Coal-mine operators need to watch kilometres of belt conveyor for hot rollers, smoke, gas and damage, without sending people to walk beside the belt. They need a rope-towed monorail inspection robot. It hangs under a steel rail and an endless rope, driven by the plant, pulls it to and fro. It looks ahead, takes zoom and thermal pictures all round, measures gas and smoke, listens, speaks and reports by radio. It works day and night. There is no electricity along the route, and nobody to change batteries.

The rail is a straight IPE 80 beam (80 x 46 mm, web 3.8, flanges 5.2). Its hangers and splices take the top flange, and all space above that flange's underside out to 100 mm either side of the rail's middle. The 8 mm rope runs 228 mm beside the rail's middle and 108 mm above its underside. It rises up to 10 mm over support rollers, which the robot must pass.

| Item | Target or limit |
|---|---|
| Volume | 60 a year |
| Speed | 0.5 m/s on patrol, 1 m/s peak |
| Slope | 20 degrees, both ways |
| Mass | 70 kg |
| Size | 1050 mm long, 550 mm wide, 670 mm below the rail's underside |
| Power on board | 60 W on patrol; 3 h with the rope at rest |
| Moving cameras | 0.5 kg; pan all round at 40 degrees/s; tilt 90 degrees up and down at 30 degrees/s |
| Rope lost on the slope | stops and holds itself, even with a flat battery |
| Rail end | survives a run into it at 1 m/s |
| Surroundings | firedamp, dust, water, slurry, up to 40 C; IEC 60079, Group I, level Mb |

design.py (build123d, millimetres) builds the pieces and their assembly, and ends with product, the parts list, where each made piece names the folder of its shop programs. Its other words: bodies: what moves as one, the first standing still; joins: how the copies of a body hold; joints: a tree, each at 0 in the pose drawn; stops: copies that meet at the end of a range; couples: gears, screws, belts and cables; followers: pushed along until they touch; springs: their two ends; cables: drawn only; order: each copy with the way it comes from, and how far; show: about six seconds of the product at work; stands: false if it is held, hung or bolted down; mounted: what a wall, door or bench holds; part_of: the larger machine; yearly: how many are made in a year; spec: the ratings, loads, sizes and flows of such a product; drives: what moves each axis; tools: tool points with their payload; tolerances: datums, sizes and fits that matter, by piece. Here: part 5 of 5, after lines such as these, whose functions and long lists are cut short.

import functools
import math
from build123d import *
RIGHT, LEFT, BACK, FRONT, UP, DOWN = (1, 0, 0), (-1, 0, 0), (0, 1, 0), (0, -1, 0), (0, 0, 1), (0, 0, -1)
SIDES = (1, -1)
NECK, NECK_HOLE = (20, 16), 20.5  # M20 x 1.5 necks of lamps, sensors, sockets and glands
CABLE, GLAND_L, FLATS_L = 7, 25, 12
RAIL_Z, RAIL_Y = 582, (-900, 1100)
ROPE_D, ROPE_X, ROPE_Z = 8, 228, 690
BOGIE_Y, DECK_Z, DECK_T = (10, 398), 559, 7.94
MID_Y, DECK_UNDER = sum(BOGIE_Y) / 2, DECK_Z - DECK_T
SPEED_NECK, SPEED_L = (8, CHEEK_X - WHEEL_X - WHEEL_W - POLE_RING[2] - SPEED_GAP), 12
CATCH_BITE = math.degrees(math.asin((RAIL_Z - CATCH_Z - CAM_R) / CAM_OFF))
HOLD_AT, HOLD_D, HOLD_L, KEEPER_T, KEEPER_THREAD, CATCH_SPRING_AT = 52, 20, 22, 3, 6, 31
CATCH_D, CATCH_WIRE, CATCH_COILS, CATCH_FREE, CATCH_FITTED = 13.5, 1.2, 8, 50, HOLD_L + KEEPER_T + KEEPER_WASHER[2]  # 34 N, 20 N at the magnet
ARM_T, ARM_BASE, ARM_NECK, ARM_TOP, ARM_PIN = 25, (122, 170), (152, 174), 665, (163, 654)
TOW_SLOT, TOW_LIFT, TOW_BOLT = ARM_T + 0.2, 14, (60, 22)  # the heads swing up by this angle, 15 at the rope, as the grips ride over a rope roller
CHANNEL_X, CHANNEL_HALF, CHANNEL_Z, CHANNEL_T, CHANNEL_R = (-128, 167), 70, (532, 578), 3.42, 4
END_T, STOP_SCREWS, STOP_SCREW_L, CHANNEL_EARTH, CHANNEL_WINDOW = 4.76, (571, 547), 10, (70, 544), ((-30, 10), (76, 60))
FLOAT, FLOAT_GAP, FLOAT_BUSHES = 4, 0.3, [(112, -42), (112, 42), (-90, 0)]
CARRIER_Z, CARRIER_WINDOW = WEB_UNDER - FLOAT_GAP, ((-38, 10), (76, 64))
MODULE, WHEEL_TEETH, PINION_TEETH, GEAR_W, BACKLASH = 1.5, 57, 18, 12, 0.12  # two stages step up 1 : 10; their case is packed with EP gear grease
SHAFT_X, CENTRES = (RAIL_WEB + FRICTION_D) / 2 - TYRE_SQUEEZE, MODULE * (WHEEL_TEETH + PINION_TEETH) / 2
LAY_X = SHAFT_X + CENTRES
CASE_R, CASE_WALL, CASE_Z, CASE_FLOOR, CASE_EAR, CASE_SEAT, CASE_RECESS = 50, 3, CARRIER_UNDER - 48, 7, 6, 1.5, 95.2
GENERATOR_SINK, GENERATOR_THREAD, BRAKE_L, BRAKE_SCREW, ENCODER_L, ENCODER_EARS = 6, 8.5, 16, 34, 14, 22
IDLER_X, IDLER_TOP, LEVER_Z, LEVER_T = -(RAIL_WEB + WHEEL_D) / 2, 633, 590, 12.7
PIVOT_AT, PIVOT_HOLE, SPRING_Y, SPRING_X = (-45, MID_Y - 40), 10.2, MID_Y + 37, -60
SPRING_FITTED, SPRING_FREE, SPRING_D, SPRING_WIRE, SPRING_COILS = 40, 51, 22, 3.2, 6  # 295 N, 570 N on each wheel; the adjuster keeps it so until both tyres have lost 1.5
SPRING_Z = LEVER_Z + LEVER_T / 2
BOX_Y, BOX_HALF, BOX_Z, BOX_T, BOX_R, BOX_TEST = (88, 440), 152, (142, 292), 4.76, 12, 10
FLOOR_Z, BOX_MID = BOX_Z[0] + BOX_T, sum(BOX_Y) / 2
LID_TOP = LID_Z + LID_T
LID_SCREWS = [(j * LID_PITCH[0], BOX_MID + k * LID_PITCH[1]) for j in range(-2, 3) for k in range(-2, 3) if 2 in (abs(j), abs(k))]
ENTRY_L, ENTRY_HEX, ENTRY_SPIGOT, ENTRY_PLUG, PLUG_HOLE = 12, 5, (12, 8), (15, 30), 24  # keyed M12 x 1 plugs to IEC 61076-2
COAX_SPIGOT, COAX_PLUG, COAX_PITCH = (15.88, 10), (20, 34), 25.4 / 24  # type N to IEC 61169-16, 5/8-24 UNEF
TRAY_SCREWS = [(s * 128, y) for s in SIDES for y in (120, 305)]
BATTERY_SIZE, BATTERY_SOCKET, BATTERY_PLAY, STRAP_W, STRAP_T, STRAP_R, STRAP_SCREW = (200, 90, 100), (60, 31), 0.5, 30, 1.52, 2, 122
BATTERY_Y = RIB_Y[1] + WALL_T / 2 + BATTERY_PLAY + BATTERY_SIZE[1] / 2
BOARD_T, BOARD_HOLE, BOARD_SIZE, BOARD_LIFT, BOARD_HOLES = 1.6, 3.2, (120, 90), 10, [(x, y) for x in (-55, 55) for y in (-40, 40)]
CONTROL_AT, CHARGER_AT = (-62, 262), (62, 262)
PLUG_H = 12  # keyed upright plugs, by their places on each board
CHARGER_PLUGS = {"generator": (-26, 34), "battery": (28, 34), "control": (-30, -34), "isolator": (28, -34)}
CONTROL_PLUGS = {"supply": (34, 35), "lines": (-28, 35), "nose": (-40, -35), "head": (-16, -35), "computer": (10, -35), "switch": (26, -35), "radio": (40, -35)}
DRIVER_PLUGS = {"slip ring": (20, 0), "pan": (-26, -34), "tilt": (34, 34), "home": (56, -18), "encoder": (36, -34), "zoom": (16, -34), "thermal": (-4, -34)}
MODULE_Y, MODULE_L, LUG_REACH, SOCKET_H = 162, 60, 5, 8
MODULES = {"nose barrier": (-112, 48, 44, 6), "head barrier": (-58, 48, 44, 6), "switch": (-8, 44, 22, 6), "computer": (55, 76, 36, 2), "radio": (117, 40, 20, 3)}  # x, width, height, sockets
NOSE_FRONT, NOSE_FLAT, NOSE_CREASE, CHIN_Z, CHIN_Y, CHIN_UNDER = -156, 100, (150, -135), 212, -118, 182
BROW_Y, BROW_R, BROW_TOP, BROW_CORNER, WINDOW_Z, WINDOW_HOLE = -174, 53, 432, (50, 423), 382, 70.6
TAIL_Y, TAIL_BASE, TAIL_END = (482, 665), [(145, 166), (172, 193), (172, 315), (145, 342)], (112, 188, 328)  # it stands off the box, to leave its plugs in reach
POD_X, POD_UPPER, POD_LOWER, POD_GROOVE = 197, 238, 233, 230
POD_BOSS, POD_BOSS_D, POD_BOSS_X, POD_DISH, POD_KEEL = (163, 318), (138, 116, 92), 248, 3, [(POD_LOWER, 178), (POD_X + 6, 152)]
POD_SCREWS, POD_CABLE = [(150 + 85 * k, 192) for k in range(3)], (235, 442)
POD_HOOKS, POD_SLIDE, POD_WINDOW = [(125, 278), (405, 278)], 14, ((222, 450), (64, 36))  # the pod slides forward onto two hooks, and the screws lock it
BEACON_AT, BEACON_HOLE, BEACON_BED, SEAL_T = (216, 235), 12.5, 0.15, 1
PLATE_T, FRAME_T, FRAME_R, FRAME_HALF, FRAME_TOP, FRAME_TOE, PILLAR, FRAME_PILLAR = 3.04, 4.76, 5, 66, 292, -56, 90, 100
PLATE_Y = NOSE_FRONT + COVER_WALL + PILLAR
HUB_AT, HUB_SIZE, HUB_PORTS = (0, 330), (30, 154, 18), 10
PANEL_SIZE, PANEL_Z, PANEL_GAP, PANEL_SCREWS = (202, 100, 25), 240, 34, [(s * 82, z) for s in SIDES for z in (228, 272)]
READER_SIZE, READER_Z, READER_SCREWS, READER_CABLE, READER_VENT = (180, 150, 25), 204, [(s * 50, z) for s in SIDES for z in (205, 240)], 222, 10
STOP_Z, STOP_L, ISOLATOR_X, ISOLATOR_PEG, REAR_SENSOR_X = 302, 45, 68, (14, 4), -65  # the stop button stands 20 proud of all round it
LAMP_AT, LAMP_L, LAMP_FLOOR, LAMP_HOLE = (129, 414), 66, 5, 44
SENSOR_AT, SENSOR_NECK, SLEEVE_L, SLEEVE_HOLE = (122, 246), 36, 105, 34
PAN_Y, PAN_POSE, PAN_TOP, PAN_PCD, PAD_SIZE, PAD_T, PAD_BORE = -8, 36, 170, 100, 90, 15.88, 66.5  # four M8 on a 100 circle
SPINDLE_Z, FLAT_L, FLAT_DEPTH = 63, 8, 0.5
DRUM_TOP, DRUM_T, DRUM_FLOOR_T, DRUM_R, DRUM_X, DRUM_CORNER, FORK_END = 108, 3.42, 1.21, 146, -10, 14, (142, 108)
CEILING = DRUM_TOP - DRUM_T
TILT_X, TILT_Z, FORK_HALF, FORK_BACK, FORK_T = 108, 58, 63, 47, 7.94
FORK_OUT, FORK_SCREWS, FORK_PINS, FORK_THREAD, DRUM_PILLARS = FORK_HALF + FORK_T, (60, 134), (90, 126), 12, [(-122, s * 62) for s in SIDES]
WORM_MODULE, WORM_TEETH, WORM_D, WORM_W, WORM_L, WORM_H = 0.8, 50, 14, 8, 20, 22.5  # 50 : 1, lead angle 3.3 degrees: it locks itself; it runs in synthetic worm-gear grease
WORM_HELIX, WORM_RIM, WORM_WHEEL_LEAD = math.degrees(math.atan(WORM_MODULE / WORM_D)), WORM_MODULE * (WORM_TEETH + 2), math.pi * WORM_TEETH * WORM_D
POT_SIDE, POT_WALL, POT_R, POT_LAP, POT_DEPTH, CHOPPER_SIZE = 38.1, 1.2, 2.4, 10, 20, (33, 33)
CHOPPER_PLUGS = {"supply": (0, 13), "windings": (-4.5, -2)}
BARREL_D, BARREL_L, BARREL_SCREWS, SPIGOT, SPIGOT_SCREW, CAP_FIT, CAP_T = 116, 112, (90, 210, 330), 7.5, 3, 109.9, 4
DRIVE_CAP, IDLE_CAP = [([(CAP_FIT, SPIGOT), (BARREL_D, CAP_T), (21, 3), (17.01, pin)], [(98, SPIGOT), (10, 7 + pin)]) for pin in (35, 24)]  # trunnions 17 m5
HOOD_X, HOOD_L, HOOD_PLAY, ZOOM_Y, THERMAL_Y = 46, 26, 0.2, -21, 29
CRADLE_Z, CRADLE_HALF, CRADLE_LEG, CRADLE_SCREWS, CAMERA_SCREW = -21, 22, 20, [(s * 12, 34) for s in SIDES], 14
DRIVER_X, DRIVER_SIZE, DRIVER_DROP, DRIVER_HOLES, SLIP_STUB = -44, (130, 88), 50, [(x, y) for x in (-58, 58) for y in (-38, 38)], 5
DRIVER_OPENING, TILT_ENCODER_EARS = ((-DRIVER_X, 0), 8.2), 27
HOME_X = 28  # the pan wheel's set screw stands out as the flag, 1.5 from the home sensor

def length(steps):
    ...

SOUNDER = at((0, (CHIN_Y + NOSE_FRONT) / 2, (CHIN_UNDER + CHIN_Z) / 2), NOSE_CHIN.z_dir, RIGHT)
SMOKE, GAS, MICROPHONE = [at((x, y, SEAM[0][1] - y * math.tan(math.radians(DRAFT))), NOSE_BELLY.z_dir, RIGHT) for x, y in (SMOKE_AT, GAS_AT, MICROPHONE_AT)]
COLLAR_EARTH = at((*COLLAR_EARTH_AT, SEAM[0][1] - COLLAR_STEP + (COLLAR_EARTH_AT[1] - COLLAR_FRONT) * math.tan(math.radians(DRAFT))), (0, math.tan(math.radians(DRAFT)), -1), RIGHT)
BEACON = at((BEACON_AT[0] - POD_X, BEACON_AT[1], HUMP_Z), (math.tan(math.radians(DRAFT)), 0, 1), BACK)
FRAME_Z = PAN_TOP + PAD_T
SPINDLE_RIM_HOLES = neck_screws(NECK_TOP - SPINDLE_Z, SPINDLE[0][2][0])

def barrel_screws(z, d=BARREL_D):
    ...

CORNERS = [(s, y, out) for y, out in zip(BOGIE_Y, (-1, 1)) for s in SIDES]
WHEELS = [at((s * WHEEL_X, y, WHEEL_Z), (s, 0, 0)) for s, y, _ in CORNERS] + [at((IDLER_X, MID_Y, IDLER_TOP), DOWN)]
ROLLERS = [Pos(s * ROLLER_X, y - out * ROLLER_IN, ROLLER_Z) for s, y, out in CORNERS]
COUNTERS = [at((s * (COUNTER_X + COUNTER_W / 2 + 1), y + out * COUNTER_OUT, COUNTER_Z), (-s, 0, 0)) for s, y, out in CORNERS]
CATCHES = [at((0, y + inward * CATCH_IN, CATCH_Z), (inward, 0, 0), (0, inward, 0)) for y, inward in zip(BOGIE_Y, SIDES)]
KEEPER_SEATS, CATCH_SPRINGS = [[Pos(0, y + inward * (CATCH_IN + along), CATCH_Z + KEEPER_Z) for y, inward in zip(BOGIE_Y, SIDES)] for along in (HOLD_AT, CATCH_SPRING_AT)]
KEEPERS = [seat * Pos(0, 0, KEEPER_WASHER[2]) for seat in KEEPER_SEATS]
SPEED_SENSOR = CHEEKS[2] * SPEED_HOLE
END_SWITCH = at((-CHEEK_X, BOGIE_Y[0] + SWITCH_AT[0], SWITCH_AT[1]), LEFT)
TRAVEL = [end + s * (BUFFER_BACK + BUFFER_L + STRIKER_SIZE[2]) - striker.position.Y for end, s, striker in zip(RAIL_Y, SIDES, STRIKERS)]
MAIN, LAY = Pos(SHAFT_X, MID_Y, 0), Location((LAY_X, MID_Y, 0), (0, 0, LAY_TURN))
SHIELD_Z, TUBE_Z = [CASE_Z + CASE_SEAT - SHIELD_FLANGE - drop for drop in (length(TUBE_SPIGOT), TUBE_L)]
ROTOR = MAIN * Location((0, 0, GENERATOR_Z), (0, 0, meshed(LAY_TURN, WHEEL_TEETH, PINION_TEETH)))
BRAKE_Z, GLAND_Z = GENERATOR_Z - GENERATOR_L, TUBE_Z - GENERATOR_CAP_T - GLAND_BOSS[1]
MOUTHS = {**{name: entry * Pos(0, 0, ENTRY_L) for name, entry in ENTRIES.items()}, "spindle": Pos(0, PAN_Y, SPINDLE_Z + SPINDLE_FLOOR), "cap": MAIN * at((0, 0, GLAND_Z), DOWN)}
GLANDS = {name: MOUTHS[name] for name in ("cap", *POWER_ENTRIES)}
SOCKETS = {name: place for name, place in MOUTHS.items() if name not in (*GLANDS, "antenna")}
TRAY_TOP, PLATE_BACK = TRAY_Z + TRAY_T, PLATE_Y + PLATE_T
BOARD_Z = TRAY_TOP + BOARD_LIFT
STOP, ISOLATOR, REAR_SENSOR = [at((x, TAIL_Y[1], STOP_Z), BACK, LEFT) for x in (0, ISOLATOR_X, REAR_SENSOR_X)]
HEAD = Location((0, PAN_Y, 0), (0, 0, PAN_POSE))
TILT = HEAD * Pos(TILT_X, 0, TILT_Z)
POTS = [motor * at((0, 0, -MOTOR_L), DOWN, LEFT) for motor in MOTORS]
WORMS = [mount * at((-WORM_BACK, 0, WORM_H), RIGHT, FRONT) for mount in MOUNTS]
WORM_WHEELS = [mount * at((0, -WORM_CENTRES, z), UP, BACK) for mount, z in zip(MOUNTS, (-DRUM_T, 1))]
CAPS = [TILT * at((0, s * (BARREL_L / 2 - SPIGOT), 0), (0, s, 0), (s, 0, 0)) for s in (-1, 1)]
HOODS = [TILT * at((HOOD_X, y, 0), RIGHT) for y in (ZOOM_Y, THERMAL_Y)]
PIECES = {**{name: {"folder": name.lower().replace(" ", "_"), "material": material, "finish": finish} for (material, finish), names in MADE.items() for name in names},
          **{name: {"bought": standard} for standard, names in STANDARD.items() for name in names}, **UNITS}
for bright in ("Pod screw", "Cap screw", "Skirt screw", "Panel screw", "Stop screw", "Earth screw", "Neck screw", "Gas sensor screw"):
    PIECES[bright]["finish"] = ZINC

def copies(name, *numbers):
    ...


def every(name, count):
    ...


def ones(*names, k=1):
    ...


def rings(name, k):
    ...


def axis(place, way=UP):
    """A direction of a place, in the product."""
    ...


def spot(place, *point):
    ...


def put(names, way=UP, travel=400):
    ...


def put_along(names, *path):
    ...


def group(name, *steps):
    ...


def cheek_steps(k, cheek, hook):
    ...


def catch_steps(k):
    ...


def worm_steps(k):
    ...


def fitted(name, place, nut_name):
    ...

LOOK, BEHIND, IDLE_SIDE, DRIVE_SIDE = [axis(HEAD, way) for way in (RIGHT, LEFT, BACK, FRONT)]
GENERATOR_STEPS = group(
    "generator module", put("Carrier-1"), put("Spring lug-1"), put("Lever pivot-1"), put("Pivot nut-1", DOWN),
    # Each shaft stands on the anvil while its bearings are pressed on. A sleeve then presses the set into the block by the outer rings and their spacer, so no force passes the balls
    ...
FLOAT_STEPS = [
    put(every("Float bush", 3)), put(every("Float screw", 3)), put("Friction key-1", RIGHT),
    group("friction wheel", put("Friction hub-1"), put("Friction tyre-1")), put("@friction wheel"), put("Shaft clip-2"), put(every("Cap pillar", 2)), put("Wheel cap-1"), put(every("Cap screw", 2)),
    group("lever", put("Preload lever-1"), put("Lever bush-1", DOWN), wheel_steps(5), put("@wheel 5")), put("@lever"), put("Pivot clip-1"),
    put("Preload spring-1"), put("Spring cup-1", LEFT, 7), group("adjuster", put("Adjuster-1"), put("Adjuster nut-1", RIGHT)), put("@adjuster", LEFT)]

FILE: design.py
TROLLEY_STEPS = group(
    "trolley", put("Generator channel-1"), put("Channel end-1", RIGHT), put("Front bogie plate-1", FRONT), put("Rear bogie plate-1", BACK),
    put("Striker-1", FRONT), put("Striker-2", BACK), put(every("Counter lug", 4)), *catch_steps(1), *catch_steps(2),
    put(every("Stop screw", 2), RIGHT),
    *[step for k, (s, _, _) in enumerate(CORNERS, 1)
      for step in (put(ones("Counter stud", "Counter roller", k=k)), put(f"Counter washer-{k}", (s, 0, 0)), put(f"Counter nut-{k}", (s, 0, 0)))],
    GENERATOR_STEPS, put("@generator module", DOWN), *FLOAT_STEPS, put("Earth screw-1", FRONT), put_along("Earth nut-1", (0, 9, 0), (0, 0, -40), (0, -80, 0)),
    put(every("Roller arm", 4)), put(every("Roller arm washer", 8), DOWN), put(every("Roller arm screw", 8), DOWN),
    put(every("Roller pin", 4)), put(every("Roller screw", 4)), *[put(ones("Roller inner ring", "Guide roller", k=k)) for k in range(1, 5)], put(every("Roller clip", 4)),
    *[step for k, pair in enumerate((ones("Leading cheek", "Leading hook"), ones("Switch cheek", "Trailing hook"), ["Trailing cheek-1", "Trailing hook-2"], ones("Leading cheek", "Leading hook", k=2)), 1)
      for step in (cheek_steps(k, *pair), put(f"@cheek {k}", axis(WHEELS[k - 1])))],
    put(every("Cheek screw", 8)), put("Speed sensor-1", RIGHT),
    *[step for k in (1, 2) for step in (group(f"tow arm {k}", put(f"Tow foot-{k}"), put(f"Tow arm-{k}")), put(f"@tow arm {k}", RIGHT))],
    put(every("Foot bolt", 8)), put(every("Foot nut", 8), DOWN), put(every("Tow head", 2)), *[put(f"Tow bolt-{k}", FRONT, 80) for k in (1, 2)],
    *[put(f"{name}-{k}", BACK, 40) for name in ("Tow washer", "Tow nut") for k in (1, 2)],  # the nut is run down only to touch, so that head and bolt swing on the arm
    put(every("Grip sleeve", 2), RIGHT), put(every("Grip jaw", 2), RIGHT), put(every("Grip washer", 2), LEFT), put(every("Grip bolt", 2), LEFT))
HEAD_STEPS = group(
    "head", put("Drum top-1"), put(every("Drum flank", 2), DOWN), put("Fork wall-1", DOWN),
    group("pan hub", put("Pan hub-1"), put(rings("Pan", 2), DOWN), put("Pan spacer-1", DOWN), put(rings("Pan", 1), DOWN), put("Pan seal-1"), put(every("Dowel", 2), DOWN)),
    put("@pan hub"), put(every("Hub screw", 4), DOWN), put(copies("Driver pillar", 3, 4), DOWN), put(copies("Driver pillar screw", 3, 4)),
    group("spindle", put("Pan spindle-1"), put("Neck sleeve-1", DOWN), *[put(f"Neck screw-{k}", axis(place)) for k, place in enumerate(SPINDLE_RIM_HOLES, 1)], put("Socket-11")),
    put("@spindle"), put("Pan wheel-1", DOWN), put("Pan set screw-1", LOOK, 10), put("Pan lock nut-1", DOWN),
    worm_steps(1), put("@worm drive 1", BEHIND), put(copies("Dowel", 7, 8), DOWN), put(every("Pan mount screw", 2), DOWN),
    put_along("Home sensor-1", [4 * v for v in LOOK], (0, 0, -200)), put(every("Home sensor screw", 2), DOWN),
    put(ones("Slip ring stator", "Slip ring rotor"), DOWN), put(every("Driver pillar", 2), DOWN), put(every("Driver pillar screw", 2)),
    group("driver", put("Driver board-1"), put("Slip ring grommet-1")), put("@driver", DOWN), put(every("Driver screw", 4), DOWN),
    group("camera", put("Camera barrel-1"), put(ones("Zoom hood", "Thermal hood"), LOOK), put(ones("Zoom window", "Thermal window"), LOOK),
          group("cradle", put("Camera cradle-1"), put(ones("Zoom camera", "Thermal camera")), put(every("Camera screw", 4), DOWN)), put("@cradle", IDLE_SIDE),
          put("Drive cap-1", DRIVE_SIDE), put("Idle cap-1", IDLE_SIDE),
          *[put(f"Barrel screw-{k}", axis(place)) for k, place in enumerate([cap * screw_place for cap in CAPS for screw_place in barrel_screws(0)], 1)],
          put(copies("Cradle screw", 1, 2), DRIVE_SIDE), put(copies("Cradle screw", 3, 4), IDLE_SIDE),
          group("drive cheek", put("Drive cheek-1"), put(rings("Tilt", 1), IDLE_SIDE), put(copies("Dowel", 3, 4)),  # the worm drive is dowelled on while the cheek lies on the anvil
                worm_steps(2), put("@worm drive 2", DRIVE_SIDE), put(copies("Dowel", 9, 10), DRIVE_SIDE), put(every("Tilt mount screw", 2), DRIVE_SIDE)), put("@drive cheek", DRIVE_SIDE),
          group("idle cheek", put("Idle cheek-1"), put(rings("Tilt", 2), DRIVE_SIDE), put(copies("Dowel", 5, 6))), put("@idle cheek", IDLE_SIDE),
          {**put("Tilt wheel-1", DRIVE_SIDE, 60), "lead": WORM_WHEEL_LEAD, "at": list(WORM_WHEELS[1].position)}, put("Tilt set screw-1", DOWN),  # the wheel slides into mesh along its teeth's helix
          put(ones("Tilt encoder", "Tilt encoder hub"), IDLE_SIDE), put(every("Tilt encoder screw", 2), IDLE_SIDE)),
    put("@camera", DOWN), put(every("Fork screw", 4)), put(every("Drum pillar", 2), DOWN), put(copies("Drum screw", 1, 2)),
    put("Drum floor-1", DOWN), put(copies("Fork screw", 5, 6, 7, 8) + copies("Drum screw", 3, 4), DOWN),
    put("Drum skirt-1", BEHIND), put(copies("Skirt screw", 1, 2), IDLE_SIDE), put(copies("Skirt screw", 3, 4), DRIVE_SIDE))
ROBOT_STEPS = group(
    "robot", put("Box shell-1"), put(every("Box rib", 2)), put(every("Floor boss", 8)), put("Front wall-1", FRONT), put("Rear wall-1", BACK), put("Box flange-1"),
    put(every("Frame boss", 4) + every("Entry boss", 4), FRONT), put(every("Tail stud", 4) + copies("Entry boss", *range(5, 14)), BACK),
    put(every("Pod stud", 3) + every("Pod hook", 2), RIGHT), put(copies("Pod stud", 4, 5, 6) + copies("Pod hook", 3, 4), LEFT),
    put(every("Socket", 3) + ["Coaxial socket-1"], FRONT), put(copies("Socket", *range(4, 11)) + copies("Gland", 2, 3), BACK),
    group("tray", put("Tray-1"), put(every("Board pillar", 8)), put(ones("Control board", "Generator board")), put(every("Board screw", 8)),
          put(ones("Computer", "Ethernet switch", "Radio") + every("Barrier", 2)), put(every("Module screw", 10))),
    put("@tray"), put(every("Tray screw", 4)), put("Battery-1"), group("strap", put("Battery strap-1"), put("Foam pad-1", DOWN)), put("@strap"), put(every("Strap screw", 2)),
    put(every("Hanger post", 4)), put(every("Hanger foot screw", 4), DOWN), TROLLEY_STEPS, put("@trolley"), put(every("Hanger top screw", 4)),
    group("collar", put("Collar-1"), *fitted("Earth screw-2", COLLAR_EARTH, "Earth nut-2")), put("@collar", FRONT), put("Head bracket-1", FRONT), put(every("Plug", 3) + ["Coaxial plug-1"], FRONT),
    put(every("Frame pillar", 4), FRONT), put("Pan pad-1", DOWN), HEAD_STEPS, put("@head", DOWN), put(every("Pan screw", 4), UP, 40), put("Plug-11", UP, 40),
    group("sensors", put("Sensor plate-1"), put(every("Nose pillar", 4), FRONT), put(every("Nose pillar screw", 4), BACK),
          put(ones("Front camera") + every("Lamp barrel", 2) + every("Sensor sleeve", 2), FRONT), put(every("Plate nut", 5), BACK),
          put(every("Lamp module", 2), FRONT), put(every("Lamp glass", 2), FRONT), put(every("Obstacle sensor", 2), FRONT), put("Distributor-1", BACK), put(every("Distributor screw", 2), BACK)),
    put("@sensors", FRONT), put(every("Plate screw", 4), FRONT),
    group("nose", put("Nose cover-1"), put("Cover grommet-1", FRONT), put("Window ring-1", FRONT), put("Front window-1", BACK),
          *[step for k, (name, place) in enumerate((("Sounder", SOUNDER), ("Smoke sensor", SMOKE), ("Gas sensor", GAS), ("Microphone", MICROPHONE)), 1)
            for step in fitted(f"{name}-1", place, f"Cover nut-{k}")], put("Gas sensor screw-1", RIGHT, 20)),
    put("@nose", FRONT), put(every("Panel spacer", 4), FRONT), put("Antenna panel-1", FRONT), put(every("Panel screw", 4), FRONT), put(every("Panel plug", 4), FRONT),
    group("tail", put("Tail cover-1"), *fitted("Stop button-1", STOP, "Stop button nut-1"), *fitted("Isolator-1", ISOLATOR, "Isolator nut-1"), *fitted("Obstacle sensor-3", REAR_SENSOR, "Sensor nut-1")),
    put(copies("Plug", *range(4, 11)), BACK), put("@tail", BACK), put("Tag reader-1", BACK), put(every("Reader screw", 4), BACK),
    # The generator's and the isolator's leads are led through their glands and plugged; only then does the lid go in, sideways between the posts
    group("lid", put("Box lid-1"), put(every("Lid rib", 3))), put_along("@lid", (0, 0, 5), (-400, 0, 0)),
    *[put_along([f"Lid screw-{k}" for k, (x, _) in enumerate(LID_SCREWS, 1) if (x > 0) == (s > 0)], (0, 0, 30), (400 * s, 0, 0)) for s in SIDES],

    group("right pod", put("Right pod-1"), *fitted("Signal lamp-1", BEACON, "Signal lamp nut-1"), put("Pod back-1", LEFT)), put_along("@right pod", (0, POD_SLIDE, 0), (100, 0, 0)),
    put(copies("Pod washer", 1, 2, 3), RIGHT), put(copies("Pod screw", 1, 2, 3), RIGHT),
    group("left pod", put("Left pod-1"), put("Pod back-2", RIGHT)), put_along("@left pod", (0, POD_SLIDE, 0), (-100, 0, 0)),
    put(copies("Pod washer", 4, 5, 6), LEFT), put(copies("Pod screw", 4, 5, 6), LEFT))
RAIL_STEPS = [put("Buffer bracket-1", DOWN), put("Buffer bracket-2", DOWN), put(every("Rail bolt", 4), DOWN), *[put_along(f"Rail nut-{k}", (0, 0, 15), (60 * s, 0, 0)) for k, s in enumerate((-1, 1, 1, -1), 1)],
              put("Buffer-1", BACK, 40), put("Buffer-2", FRONT, 40), put("Buffer nut-1", FRONT), put("Buffer nut-2", BACK)]
ORDER = [put("Rail-1"), put(every("End magnet", 2), LEFT), ROBOT_STEPS, put("@robot", FRONT, 1600), *RAIL_STEPS, put("Rope-1"), put(every("Grip cap", 2)), put(every("Grip screw", 4))]


def put_in(steps):
    return [copy for step in steps for copy in (put_in(step["steps"]) if "group" in step else step["put"]) if copy[0] != "@"]


BODIES = {
    "rail": ["Rail-1", *every("End magnet", 2), *put_in(RAIL_STEPS)],
    **{f"wheel {k}": ones("Wheel hub", "Wheel tyre", "Hub clip", k=k) + copies("Wheel outer ring", 2 * k - 1, 2 * k) + ["Pole ring-1"] * (k == 3) for k in range(1, 6)},
    **{f"roller {k}": [f"Guide roller-{k}"] for k in range(1, 5)},
    **{f"counter roller {k}": [f"Counter roller-{k}"] for k in range(1, 5)},
    **{f"catch {k}": ones("Catch pawl", "Keeper washer", "Keeper", "Keeper screw", k=k) for k in (1, 2)},
    # The rope is endless and runs over the plant's rollers; one length of it moves with the grips
    "grips": ["Rope-1", *every("Grip screw", 4), *[copy for k in (1, 2) for copy in ones("Tow head", "Tow bolt", "Tow washer", "Tow nut", "Grip sleeve", "Grip washer", "Grip bolt", "Grip jaw", "Grip cap", k=k)]],
    "lever": ones("Preload lever", "Lever bush", "Idler axle") + copies("Wheel inner ring", 9, 10) + ["Axle clip-5"],
    "friction wheel": ones("Wheel shaft", "Gear wheel", "Gear key", "Gear clip", "Friction hub", "Friction tyre", "Friction key") + every("Shaft clip", 2) + every("Shaft inner ring", 2),
    "layshaft": ["Layshaft-1", "Shaft clip-3", *ones("Gear wheel", "Gear key", "Gear clip", k=2), *copies("Shaft inner ring", 3, 4)],
    "generator rotor": ones("Generator rotor", "Generator pinion", "Pinion set screw", "Brake shoes", "Travel encoder hub"),
    **{f"{name} worm": ones("Worm", "Stepper shaft", "Coupling", "Worm nut", k=k) + copies("Worm set screw", 2 * k - 1, 2 * k) + copies("Worm inner ring", 3 * k - 2, 3 * k - 1, 3 * k)
       for k, name in ((1, "pan"), (2, "tilt"))},
    "camera": ones("Camera barrel", "Drive cap", "Idle cap", "Zoom hood", "Thermal hood", "Zoom window", "Thermal window", "Camera cradle", "Zoom camera", "Thermal camera",
                   "Tilt wheel", "Tilt set screw", "Tilt encoder hub") + every("Barrel screw", 6) + every("Cradle screw", 4) + every("Camera screw", 4) + every("Tilt inner ring", 2)}
PAN_FIXED = ones("Pan spindle", "Pan spacer", "Pan wheel", "Pan set screw", "Pan lock nut", "Slip ring stator", "Neck sleeve") + every("Pan inner ring", 2) + every("Neck screw", 8) + ["Socket-11"]
BODIES["head"] = [copy for copy in put_in([HEAD_STEPS]) if copy not in sum(BODIES.values(), PAN_FIXED)]
BODIES["carrier"] = [copy for copy in put_in([GENERATOR_STEPS, *FLOAT_STEPS]) if copy not in sum(BODIES.values(), [])]
BODIES["carriage"] = [copy for copy in put_in(ORDER) if copy not in sum(BODIES.values(), [])]


def joins(kind, first, *others):
    return [[first, other, kind] for other in others]


def hinge(name, on, moves, place, way=UP, **more):
    return {"name": name, "type": "hinge", "on": on, "moves": moves, "at": list(place.position), "axis": list(axis(place, way)), **more}


JOINS = [
    *joins("weld", "Generator channel-1", *ones("Front bogie plate", "Rear bogie plate", "Channel end")), ["Carrier-1", "Spring lug-1", "weld"],  # MAG fillet welds, in a jig
    *[join for k, plate in ((1, "Front bogie plate-1"), (2, "Rear bogie plate-1"))
      for join in joins("weld", plate, f"Striker-{k}", *copies("Counter lug", 2 * k - 1, 2 * k), *copies("Catch lug", 2 * k - 1, 2 * k))],
    *[[f"Tow foot-{k}", f"Tow arm-{k}", "weld"] for k in (1, 2)], *joins("weld", "Box lid-1", *every("Lid rib", 3)),
    *joins("weld", "Box shell-1", *ones("Front wall", "Rear wall", "Box flange"), *every("Box rib", 2), *every("Floor boss", 8), *every("Pod stud", 6), *every("Pod hook", 4)),  # walls and flange: all round, from both sides
    *joins("weld", "Front wall-1", "Box flange-1", *every("Frame boss", 4), *every("Entry boss", 4)),
    *joins("weld", "Rear wall-1", "Box flange-1", *every("Tail stud", 4), *copies("Entry boss", *range(5, 14))),
    *joins("weld", "Drum top-1", *every("Drum flank", 2), "Fork wall-1"),  # TIG
    *joins("glue", "Camera barrel-1", "Zoom hood-1", "Thermal hood-1"),  # epoxy, which leaves the seats round
    *[[holder, f"Dowel-{k}", "press"] for j, holder in enumerate(("Pan hub-1", "Drive cheek-1", "Idle cheek-1", "Worm mount-1", "Worm mount-2")) for k in (2 * j + 1, 2 * j + 2)],
    *[[f"Wheel hub-{k}", f"Wheel tyre-{k}", "glue"] for k in range(1, 6)], ["Friction hub-1", "Friction tyre-1", "glue"],
    *[[f"Wheel hub-{(k + 1) // 2}", f"Wheel outer ring-{k}", "press"] for k in range(1, 11)],
    *joins("press", "Preload lever-1", "Lever bush-1", "Idler axle-1"), *joins("press", "Bearing block-1", *every("Shaft outer ring", 4)),
    *joins("press", "Wheel shaft-1", *every("Shaft inner ring", 2)), *joins("press", "Layshaft-1", *copies("Shaft inner ring", 3, 4)),
    ["Generator rotor-1", "Brake shoes-1", "press"], *joins("press", "Pan hub-1", *every("Pan outer ring", 2), "Pan seal-1"),
    ["Generator shield-1", "Generator seal-1", "press"], ["Wheel hub-3", "Pole ring-1", "glue"],
    *[join for k in (1, 2) for join in joins("glue", f"Chopper pad-{k}", *ones("Stepper", "Chopper board", k=k))],
    *[join for k in (1, 2) for join in joins("glue", f"Potting-{k}", *ones("Stepper", "Chopper sleeve", "Chopper board", k=k))],
    ["Pan spindle-1", "Slip ring stator-1", "glue"], ["Slip ring grommet-1", "Slip ring rotor-1", "press"], ["Wheel shaft-1", "Gear wheel-1", "glue"],
    ["Generator rotor-1", "Travel encoder hub-1", "glue"], ["Idle cap-1", "Tilt encoder hub-1", "glue"],  # round seats are glued with retaining compound
    *[[f"Worm mount-{(k + 2) // 3}", f"Worm outer ring-{k}", "press"] for k in range(1, 7)], *joins("magnet", "Rail-1", *every("End magnet", 2)),
    ["Battery strap-1", "Foam pad-1", "glue"], ["Right pod-1", "Signal lamp-1", "glue"],  # the lamp is bedded in silicone, and comes out with a knife
    ["Drive cheek-1", "Tilt outer ring-1", "press"], ["Idle cheek-1", "Tilt outer ring-2", "press"], ["Drive cap-1", "Tilt inner ring-1", "press"],
    ["Idle cap-1", "Tilt inner ring-2", "press"],
    *[[f"Grip jaw-{k}", "Rope-1", "clamp"] for k in (1, 2)], *joins("press", "Antenna panel-1", *every("Panel plug", 4)),
    ["Zoom hood-1", "Zoom window-1", "glue"], ["Thermal hood-1", "Thermal window-1", "glue"], *joins("glue", "Window ring-1", "Nose cover-1", "Front window-1"),  # windows are cemented
    *[[f"Lamp barrel-{k}", f"Lamp glass-{k}", "glue"] for k in (1, 2)], ["Right pod-1", "Pod back-1", "glue"], ["Left pod-1", "Pod back-2", "glue"]]
STEP_UP, TOW_FORCE = WHEEL_TEETH / PINION_TEETH, 440  # the rope's pull on a slope of 20 degrees, with the generator at work; either grip may get all of it


def way(*stations, body="carriage", place=Location()):
    """Stations (x, y, z, heading) of a cable on a body."""
    return [[body, list(spot(place, x, y, z)), list(axis(place, heading))] for x, y, z, heading in stations]


def cable(d, *ways):
    return {"d": d, "finish": "black rubber", "through": sum(ways, [])}


def plug(board, name, heading=DOWN):
    (x0, y0), (x, y) = (CHARGER_AT, CHARGER_PLUGS[name]) if board == "charger" else (CONTROL_AT, CONTROL_PLUGS[name])
    return x0 + x, y0 + y, BOARD_Z + BOARD_T + PLUG_H, heading


def socket(name, k, heading=DOWN):
    x, _, high, count = MODULES[name]
    return x, MODULE_Y + (k - (count - 1) / 2) * MODULE_L / (count + 1), TRAY_TOP + high + SOCKET_H, heading


def hop(d, start, end):
    """A lead that arches from one upright plug to another."""
    across = Vector(end[0] - start[0], end[1] - start[1])
    top = max(start[2], end[2]) + min(across.length / 2, 45)
    return cable(d, way((*start[:3], UP), ((start[0] + end[0]) / 2, (start[1] + end[1]) / 2, top, tuple(across.normalized())), (*end[:3], DOWN)))


def to_wall(name, *stations):
    return way(*stations) + way((0, 0, -NECK[1], UP), place=MOUTHS[name])


def to_socket(d, name, *stations):
    """A lead inside the box."""
    return cable(d, to_wall(name, *stations))


def from_plug(name, size=ENTRY_PLUG):
    """Where a lead leaves its plug; from a gland it runs straight as far."""
    return way((0, 0, ENTRY_HEX + size[1], UP), place=MOUTHS[name])


def rising(name):
    """From the rear wall, round a loop, and up between box and tail."""
    x, y, z = spot(MOUTHS[name], 0, 0, ENTRY_HEX + ENTRY_PLUG[1])
    top = LID_TOP + 5
    return from_plug(name) + way((x, y + (top - z) / 2 + 3, (top + z) / 2, UP), (x, y + 3, top, FRONT), (x, y - 19, top + 22, UP))


def port(k):
    return (k - (HUB_PORTS - 1) / 2) * HUB_SIZE[1] / (HUB_PORTS + 1), PLATE_BACK + HUB_SIZE[2] + SOCKET_H, HUB_AT[1], FRONT


def to_distributor(k, *stations):
    return cable(4, way(*stations, port(k)))


def neck_end(place):
    return *spot(place, 0, 0, -NECK[1]), axis(place, DOWN)


def from_driver(name, *stations):
    x, y = DRIVER_PLUGS[name]
    return way((DRIVER_X + x, -y, CEILING - DRIVER_DROP - BOARD_T - PLUG_H, DOWN), *stations, body="head", place=HEAD)


def to_chopper(k):
    return way((*CHOPPER_PLUGS["supply"], POT_DEPTH, DOWN), body="head", place=POTS[k])


NECKS_Y, WINDOW_AT, TRUNNION_END = PLATE_Y + NECK[1], PANEL_Z, BARREL_L / 2 - SPIGOT + length(IDLE_CAP[0])
LAMP_BACK, SENSOR_BACK = PLATE_Y - LAMP_FLOOR, PLATE_Y - SLEEVE_L + SENSOR_NECK
LINES, MAGNET_LEAD = socket("nose barrier", 5, UP), KEEPERS[0].position.Z + KEEPER_T + HOLD_L / 2
# Rails. Battery: 25.6 V, 10 A fuse, behind one pole of the isolator. The generator (100 W, 5 A at most) charges it through the generator board's rectifier
#     and the other pole. At 28.2 V the board shorts the generator, whose inductance limits the current, so no surplus is burnt in the box. On the bench, with the
#     lid off, a 30 V 5 A charger takes the generator's plug. These two leads have no contact outside a flameproof housing; all others there are intrinsically safe.
#   12 V, 5 A: step-down on the control board, for computer, Ethernet switch, radio and two barriers, which also isolate Ethernet, RS-485 and the switch lines.
#   12 V, 1.5 A, six times, from the barriers: the nose; tail and end switch; catches and speed sensor; cameras and driver board; the pan motor; the tilt motor.
#     The last two come from the battery, through the stop relay and a 2 A fuse each. A motor takes 14.3 W, or 1.2 A, at its rated torque and speed.
#   5 V: a current-limited regulator on the control board, 0.5 A, for controller, speed monitor and travel encoder; a converter on the driver board, 1 A.
# Pan and tilt steppers: a DRV8825 (2 A a phase) on the chopper board in each motor's potting, behind a fuse and two blocking diodes; plugs "pan" and "tilt" carry
# only the safe 12 V and three signals. Each sleeps at rest, parked on its home step; the worms lock themselves, so there are no brakes.
# Home sensor and tilt encoder: driver board, plugs "home" and "encoder". Cameras: plugs "zoom" and "thermal", each with an Ethernet link of its own through
# the slip ring; their small plugs pass the idle trunnion. Travel encoder: generator cable, then the "control" link. The overspeed brake has no lead; it slows
# only as far as its tyre grips, and the catches do not count on it.
# Stops: the stop button cuts the stop relay's coil, and so the head's motors. The rope runs only while the station hears the robot's heartbeat, which the stop button
# ends for both ways, and the end switch and the obstacle sensors for the way ahead. The station's brake then holds the robot. None of these drops a catch, nor does
# a reset or a flat battery: the station's key switch tows a silent robot, which charges it.
# Catches: the speed monitor reads speed sensor and travel encoder, and pulses the coil of the one catch that faces the run: when either reads 1.3 m/s, or when
# the robot rolls 50 after the station has reported its rope at rest. With a flat battery, the generator feeds it from 0.5 m/s. A dead sensor or coil ends the heartbeat.
# Tag reader, rear sensor, signal lamp, stop button, end switch, speed sensor and catches: plug "lines". Nose: one trunk to the distributor, which switches the lamps,
# reads the sensors, feeds the front camera and leads sounder and microphone to its audio. That camera's Ethernet has a lead of its own, through the nose barrier
# to the switch. The antenna's lead is 50 ohm coaxial from end to end. Bonding leads tie battery minus, carrier and collar to the frame. There is no fan.
CABLES = [
    cable(6, way((BATTERY_SOCKET[0], BATTERY_Y + BATTERY_SOCKET[1], FLOOR_Z + BATTERY_SIZE[2] + SOCKET_H, UP), (68, 376, 280, FRONT), (88, 310, 256, (0, -0.6, -1)), plug("charger", "battery"))),
    hop(5, plug("charger", "control"), plug("control", "supply")), hop(2.5, plug("charger", "battery"), (*TRAY_SCREWS[1], TRAY_TOP + 5)),
    hop(4, plug("control", "computer"), socket("computer", 1)), hop(4, plug("control", "switch"), socket("switch", 5)), hop(4, plug("control", "radio"), socket("radio", 2)),
    hop(4, plug("control", "lines"), socket("nose barrier", 4)), hop(4, plug("control", "nose"), socket("nose barrier", 3)), hop(4, plug("control", "head"), socket("head barrier", 5)),
    hop(4, socket("computer", 0), socket("switch", 0)), hop(4, socket("radio", 1), socket("switch", 2)),
    hop(4, socket("switch", 1), socket("nose barrier", 2)), hop(4, socket("switch", 3), socket("head barrier", 3)), hop(4, socket("switch", 4), socket("head barrier", 4)),
    to_socket(4, "nose", socket("nose barrier", 0, UP), (-111, 124, 258, FRONT)), to_socket(4, "head", socket("head barrier", 0, UP), (-40, 128, 263, (1, -0.6, 0))),
    to_socket(4, "camera", socket("nose barrier", 1, UP), (-98, 132, 264, (0.4, -1, 0)), (-98, 110, 234, (-0.2, -0.1, -1))), to_socket(4, "antenna", socket("radio", 0, UP)),
    *[to_socket(3, name, LINES, (-110, 212, 272, BACK), (x, 340, z, BACK))
      for name, x, z in (("end switch", -112, 270), ("rear sensor", -40, 270), ("catches", 0, 274), ("stop", -118, 246), ("reader", -114, 232))],
    to_socket(3, "signal lamp", LINES, (-110, 212, 272, BACK), (0, 300, 282, RIGHT), (122, 350, 256, (0.1, 1, -0.5))),
    to_socket(3, "wheel speed", LINES, (-110, 212, 272, BACK), (-20, 340, 270, BACK), (-2, 404, 266, (0.1, 1, -0.2)), (0, 421, 244, DOWN)),

    cable(CABLE, to_wall("generator", plug("charger", "generator", UP), (50, 330, 266, (0.5, 1, 0.1)), (106, 392, 270, (0.3, 1, 0))), rising("generator"),
          way((96, 432, 388, (-0.5, -1, 0.3)), (0, 320, 396, (-0.7, -1, 0)), (-34, 246, 378, (0, -1, -0.35))),
          way((SHAFT_X - 28, MID_Y, GLAND_Z - GLAND_L - 28, RIGHT), body="carrier"), way((0, 0, GLAND_L + 1, DOWN), (0, 0, -NECK[1], DOWN), place=GLANDS["cap"], body="carrier")),
    *[cable(2.5, way((0, 0, GLAND_Z + NECK[1], UP), *stations, place=MAIN, body="carrier"))
      for stations in ([(-8, 0, TUBE_Z + 12, LEFT), (-20, 0, TUBE_Z + 12, LEFT), (-BRAKE_SCREW - 1, 0, BRAKE_Z - BRAKE_L, UP), (-BRAKE_SCREW - 1, 0, BRAKE_Z, UP)],
                       [(8, 0, TUBE_Z + 12, RIGHT), (20, 0, TUBE_Z + 12, RIGHT), (27, 0, TUBE_Z + 19, UP), (20, 0, TUBE_Z + 26, LEFT), (ENCODER_EARS - 5, 0, TUBE_Z + 26, LEFT)])],
    cable(4, rising("wheel speed"), way((40, 440, 440, (0.6, -0.4, 1)), (122, 350, 520, (0.2, -0.4, 1)), (130, 348, 580, UP), (*spot(SPEED_SENSOR, 0, 0, SPEED_L), LEFT))),
    cable(CABLE, rising("end switch"), way((-114, 425, 385, (0, -1, 0.3)), (-120, 230, 460, (0, -1, 0.5)), (-130, 130, 515, (-0.1, -1, 0.6)), (-150, 66, 576, (0, -1, 1)), (*spot(END_SWITCH, 0, 0, 16), RIGHT))),
    cable(5, rising("signal lamp"), way((134, 430, 380, (0.1, -1, 0.4)), (156, 268, 438, (0.2, -1, 0.1)), (POD_X - 8, *POD_CABLE, RIGHT), (*spot(Pos(POD_X, 0, 0) * BEACON, 0, 0, BEACON_BED - 12), UP))),
    cable(4, rising("catches"), way((20, 420, 420, (0, -1, 0.8)), (0, 302, 516, UP), (0, KEEPERS[1].position.Y - HOLD_D / 2, MAGNET_LEAD, BACK))),
    cable(4, way((-HOLD_D / 2, KEEPERS[1].position.Y, MAGNET_LEAD, LEFT), (-34, 300, 520, FRONT), (-34, 108, 520, FRONT), (-HOLD_D / 2, KEEPERS[0].position.Y, MAGNET_LEAD, RIGHT))),
    cable(2.5, way((CHANNEL_EARTH[0], MID_Y - CHANNEL_HALF + 7, CHANNEL_EARTH[1] - 4.6, DOWN), (CHANNEL_EARTH[0], MID_Y - CHANNEL_HALF + 7, CASE_Z, DOWN)),
          way((89, 152, 500, (1, 0.6, 0)), (LAY_X, MID_Y - CASE_R + 10, CASE_Z, UP), body="carrier")),
    cable(2.5, way((*spot(COLLAR_EARTH, 0, 0, -12), UP), (100, 16, 206, LEFT), (FRAME_HALF, 20, FRAME_Z + FRAME_T / 2, LEFT))),
    cable(5, from_plug("stop"), way((-70, 560, 280, (1, 1, 0.6)), (0, TAIL_Y[1] - 40, STOP_Z, BACK))),
    cable(5, from_plug("reader"), way((-80, 570, 220, (1, 0.8, 0.1)), (-24, 606, READER_CABLE, (1, 1, 0)), (0, TAIL_Y[1], READER_CABLE, BACK))),
    cable(CABLE, to_wall("isolator", plug("charger", "isolator", UP), (106, 258, 246, (0.3, 1, 0)), (116, 350, 232, (0, 1, -0.3))), from_plug("isolator"),
          way((100, 562, 240, (-0.4, 0.6, 1)), (ISOLATOR_X, TAIL_Y[1] - 40, STOP_Z, BACK))),
    cable(5, from_plug("rear sensor"), way((REAR_SENSOR_X, TAIL_Y[1] - SENSOR_NECK, STOP_Z, BACK))),

    cable(CABLE, from_plug("antenna", COAX_PLUG), way((60, -6, 246, LEFT), (4, -50, WINDOW_AT + 5, FRONT), (4, -74, WINDOW_AT + 5, FRONT), (0, -130, PANEL_Z, FRONT), (0, NOSE_FRONT - PANEL_GAP, PANEL_Z, FRONT))),
    cable(CABLE, from_plug("nose"), way((-88, 4, 290, (0.3, -0.1, 1)), port(0))),
    to_distributor(1, (-LAMP_AT[0], LAMP_BACK, LAMP_AT[1], BACK), (-LAMP_AT[0], NECKS_Y, LAMP_AT[1], BACK), (-95, -8, 388, (1, 0, -1)), (-62, -8, 350, (0.5, 0, -1))),
    to_distributor(8, (LAMP_AT[0], LAMP_BACK, LAMP_AT[1], BACK), (LAMP_AT[0], NECKS_Y, LAMP_AT[1], BACK), (95, -8, 388, (-1, 0, -1)), (62, -8, 350, (-0.5, 0, -1))),
    to_distributor(2, (-SENSOR_AT[0], SENSOR_BACK, SENSOR_AT[1], BACK), (-SENSOR_AT[0], NECKS_Y, SENSOR_AT[1], BACK), (-100, -20, 266, (1, 0, 1)), (-52, -10, 312, (1, 0, 1))),
    to_distributor(9, (SENSOR_AT[0], SENSOR_BACK, SENSOR_AT[1], BACK), (SENSOR_AT[0], NECKS_Y, SENSOR_AT[1], BACK), (100, -20, 266, (-1, 0, 1)), (72, -12, 310, (-0.5, 0, 1))),
    to_distributor(5, (4, NECKS_Y, WINDOW_Z, BACK), (6, -12, 356, DOWN)),
    cable(5, from_plug("camera"), way((-126, 16, 250, UP), (-70, 12, 366, (1, -0.2, 0.6)), (-4, NECKS_Y, WINDOW_Z, FRONT))),
    to_distributor(4, neck_end(SOUNDER), (-5, -76, WINDOW_AT, BACK), (-5, -50, WINDOW_AT, BACK), (-8, -14, 290, UP)),
    to_distributor(6, neck_end(SMOKE), (62, -92, 214, (-1, 0, 0.2)), (24, -98, 226, (-1, 0, 0.3)), (3, -72, WINDOW_AT - 5, BACK), (3, -50, WINDOW_AT - 5, BACK), (14, -14, 290, UP)),
    to_distributor(7, neck_end(GAS), (66, -16, 236, (-1, 0, 0.5)), (32, -12, 290, UP)),
    to_distributor(3, neck_end(MICROPHONE), (-62, -16, 238, (1, 0, 0.5)), (-24, -12, 290, UP)),
    cable(CABLE, from_plug("head"), way((0, 0, ENTRY_HEX + ENTRY_PLUG[1], DOWN), place=SOCKETS["spindle"])),
    cable(CABLE, way((0, 0, -NECK[1], DOWN), place=SOCKETS["spindle"]), way((0, PAN_Y, SPINDLE_Z + 28, DOWN))),
    cable(3, from_driver("slip ring", (-12, 0, 28, RIGHT), (0, 0, CEILING - DRIVER_DROP - 4, UP))),
    cable(3.5, from_driver("pan", (-66, 60, 25, BACK), (-34, 139, 74, (0.2, 0.1, 1))), to_chopper(0)),
    cable(3.5, from_driver("tilt", (-22, -52, 25, (-0.7, -1, 0)), (-40, -76, 58, UP)), to_chopper(1)),
    cable(3, from_driver("home", (21, 9, 28, (1, -1, 0)), (HOME_X, 0, 44, UP), (HOME_X, 0, CEILING - 12, UP))),
    cable(3, from_driver("encoder", (0, 50, 27, (0.5, 1, 0)), (40, FORK_OUT + 8, 40, (1, 0.1, 0.4)), (TILT_X - TILT_ENCODER_EARS + 5, FORK_OUT + 6, TILT_Z, RIGHT))),
    *[cable(3, from_driver(name, (x, 56, 26, (0.4, 1, 0)), (50, 100, 46, (1, 0.2, 0.3)), (TILT_X - 14, 104, TILT_Z + z, RIGHT), (TILT_X, TRUNNION_END + 2, TILT_Z + z, FRONT)),
            way((0, BARREL_L / 2 + 2, z, FRONT), *end, body="camera", place=TILT))
      for name, x, z, end in (("zoom", -22, 2, [(0, 47.5, 14, UP), (0, 30, 32, FRONT), (0, 10, 36, FRONT), (0, -8, CRADLE_Z + 42, DOWN)]), ("thermal", -42, -2, [(0, THERMAL_Y + 15, -2, FRONT)]))]]

product = {
    "name": "Rope-towed monorail inspection robot for mine conveyors",
    "yearly": 60,
    "pieces": PIECES, "bodies": BODIES, "joins": JOINS,
    "joints": [
        {"name": "travel", "type": "slide", "on": "rail", "moves": "carriage", "at": [0, MID_Y, RAIL_Z], "axis": list(BACK), "range": TRAVEL},  # the station's rope drives and holds it; level, and one rail long
        hinge("pan", "carriage", "head", HEAD * Pos(0, 0, DRUM_TOP), range=[-180, 180]),
        hinge("tilt", "head", "camera", TILT, FRONT, range=[-90, 90]),
        hinge("pan worm", "head", "pan worm", WORMS[0]), hinge("tilt worm", "head", "tilt worm", WORMS[1]),
        *[hinge(f"wheel {k}", "carriage", f"wheel {k}", WHEELS[k - 1]) for k in range(1, 5)],
        *[hinge(f"roller {k}", "carriage", f"roller {k}", ROLLERS[k - 1]) for k in range(1, 5)],
        *[hinge(f"counter roller {k}", "carriage", f"counter roller {k}", COUNTERS[k - 1]) for k in range(1, 5)],
        *[hinge(f"catch {k}", "carriage", f"catch {k}", CATCHES[k - 1], DOWN, range=[0, CATCH_BITE], holds_by=ones("Catch magnet", "Keeper", k=k)) for k in (1, 2)],
        hinge("grip lift", "carriage", "grips", Pos(ARM_PIN[0], BOGIE_Y[0], ARM_PIN[1]), FRONT, range=[0, TOW_LIFT], holds_by="load"),
        {"name": "float", "type": "slide", "on": "carriage", "moves": "carrier", "at": [0, MID_Y, CARRIER_Z], "axis": list(RIGHT), "range": [-FLOAT, FLOAT]},
        hinge("preload", "carrier", "lever", Pos(*PIVOT_AT, LEVER_Z), range=[0, 4]), hinge("opposing wheel", "lever", "wheel 5", WHEELS[4]),
        hinge("friction wheel", "carrier", "friction wheel", MAIN * Pos(0, 0, CARRIER_Z)), hinge("layshaft", "carrier", "layshaft", LAY * Pos(0, 0, CARRIER_Z)),
        hinge("generator", "carrier", "generator rotor", ROTOR)],
    "stops": [
        *[{"joint": "travel", "at": end, "between": ones("Striker", "Buffer", k=k)} for k, end in enumerate(TRAVEL, 1)],
        *[stop for k in (1, 2) for stop in ({"joint": f"catch {k}", "at": 0, "between": ones("Keeper", "Catch magnet", k=k)},
                                            {"joint": f"catch {k}", "at": CATCH_BITE, "between": [f"Catch pawl-{k}", "Rail-1"]})],
        *[{"joint": "grip lift", "at": end, "between": ones("Tow head", "Tow arm")} for end in (0, TOW_LIFT)],
        {"joint": "float", "at": -FLOAT, "between": ones("Float bush", "Generator channel")}, {"joint": "float", "at": FLOAT, "between": ones("Carrier", "Stop screw")}],
    "couples": [
        *[{"follows": f"wheel {k}", "drive": "travel", "between": [f"Wheel tyre-{k}", "Rail-1"], "friction": True} for k in range(1, 5)],
        *[{"follows": f"roller {k}", "drive": "travel", "between": [f"Guide roller-{k}", "Rail-1"], "friction": True} for k in range(1, 5)],
        *[{"follows": f"counter roller {k}", "drive": "travel", "between": [f"Counter roller-{k}", "Rail-1"], "friction": True} for k in range(1, 5)],
        {"follows": "opposing wheel", "drive": "travel", "between": ["Wheel tyre-5", "Rail-1"], "friction": True},
        {"follows": "friction wheel", "drive": "travel", "between": ["Friction tyre-1", "Rail-1"], "friction": True},
        {"follows": "layshaft", "drive": "friction wheel", "ratio": -STEP_UP, "between": ["Layshaft-1", "Gear wheel-1"]},
        {"follows": "generator", "drive": "layshaft", "ratio": -STEP_UP, "between": ["Generator pinion-1", "Gear wheel-2"]},
        {"follows": "pan worm", "drive": "pan", "ratio": WORM_TEETH, "between": ["Worm-1", "Pan wheel-1"]},
        {"follows": "tilt worm", "drive": "tilt", "ratio": WORM_TEETH, "between": ["Worm-2", "Tilt wheel-1"]}],
    "followers": [{"joint": "float", "between": ["Friction tyre-1", "Rail-1"], "toward": -1}, {"joint": "preload", "between": ["Wheel tyre-5", "Rail-1"], "toward": -1}],
    "springs": [{"copy": "Preload spring-1", "from": ["lever", [SPRING_X, SPRING_Y, SPRING_Z]], "to": ["carrier", [SPRING_X - SPRING_FITTED, SPRING_Y, SPRING_Z]]},
                *[{"copy": f"Catch spring-{k}", "from": [f"catch {k}", list(seat.position)], "to": ["carriage", list(spot(seat, 0, 0, CATCH_FITTED))]} for k, seat in enumerate(CATCH_SPRINGS, 1)]],
    # On 12 V the stepper gives 0.28 N m at 330 rpm and 0.4 N m at rest; the worm passes 36% of it greased, and 25% dry. The rope's motor is the station's, not the robot's.
    "drives": [{"joint": "pan", "by": ["Stepper-1", "Stepper shaft-1"], "rated": 3, "peak": 4.3, "speed": 40},
               {"joint": "tilt", "by": ["Stepper-2", "Stepper shaft-2"], "rated": 3, "peak": 4.3, "speed": 30}],
    "tools": [{"on": "Zoom hood-1", "at": list(spot(HOODS[0], 0, 0, HOOD_L)), "payload_kg": 0.5}],  # it carries nothing but its cameras; this is the allowance for dust and heavier ones
    # Each worm mount is screwed bare to its plate, set to the centre distance by a gauge, reamed with it for both dowels, and kept with it as a pair
    "tolerances": {"together": [["Worm mount", "Drive cheek"], ["Worm mount", "Drum top"]]},
    "cables": CABLES,
    "order": ORDER,
    "show": [{"move": {"travel": -400, "pan": -70, "tilt": -40}, "seconds": 1.8}, {"light": True, "move": {"pan": -126, "tilt": -10}, "seconds": 1.4},
             {"move": {"travel": 260, "pan": -40, "tilt": 25}, "seconds": 2.2}, {"move": {"travel": 0, "pan": 0, "tilt": 0}, "seconds": 1}],
    "stands": False, "mounted": ["Rail-1"], "part_of": "rope haulage plant with drive station, tensioner and tail return",
    "spec": {"grams": 70000 + 14000,
             "size": [RAIL_Y[1] - RAIL_Y[0], 2 * POD_BOSS_X, None], "volts": 24, "watts": 60, "run_hours": 3,
             "loads": [{"on": f"Grip jaw-{k}", "newtons": TOW_FORCE, "way": list(BACK), "at": [ROPE_X, y, ROPE_Z]} for k, y in enumerate(BOGIE_Y, 1)]
             + [{"in": "Box shell-1", "bar": BOX_TEST}]}}
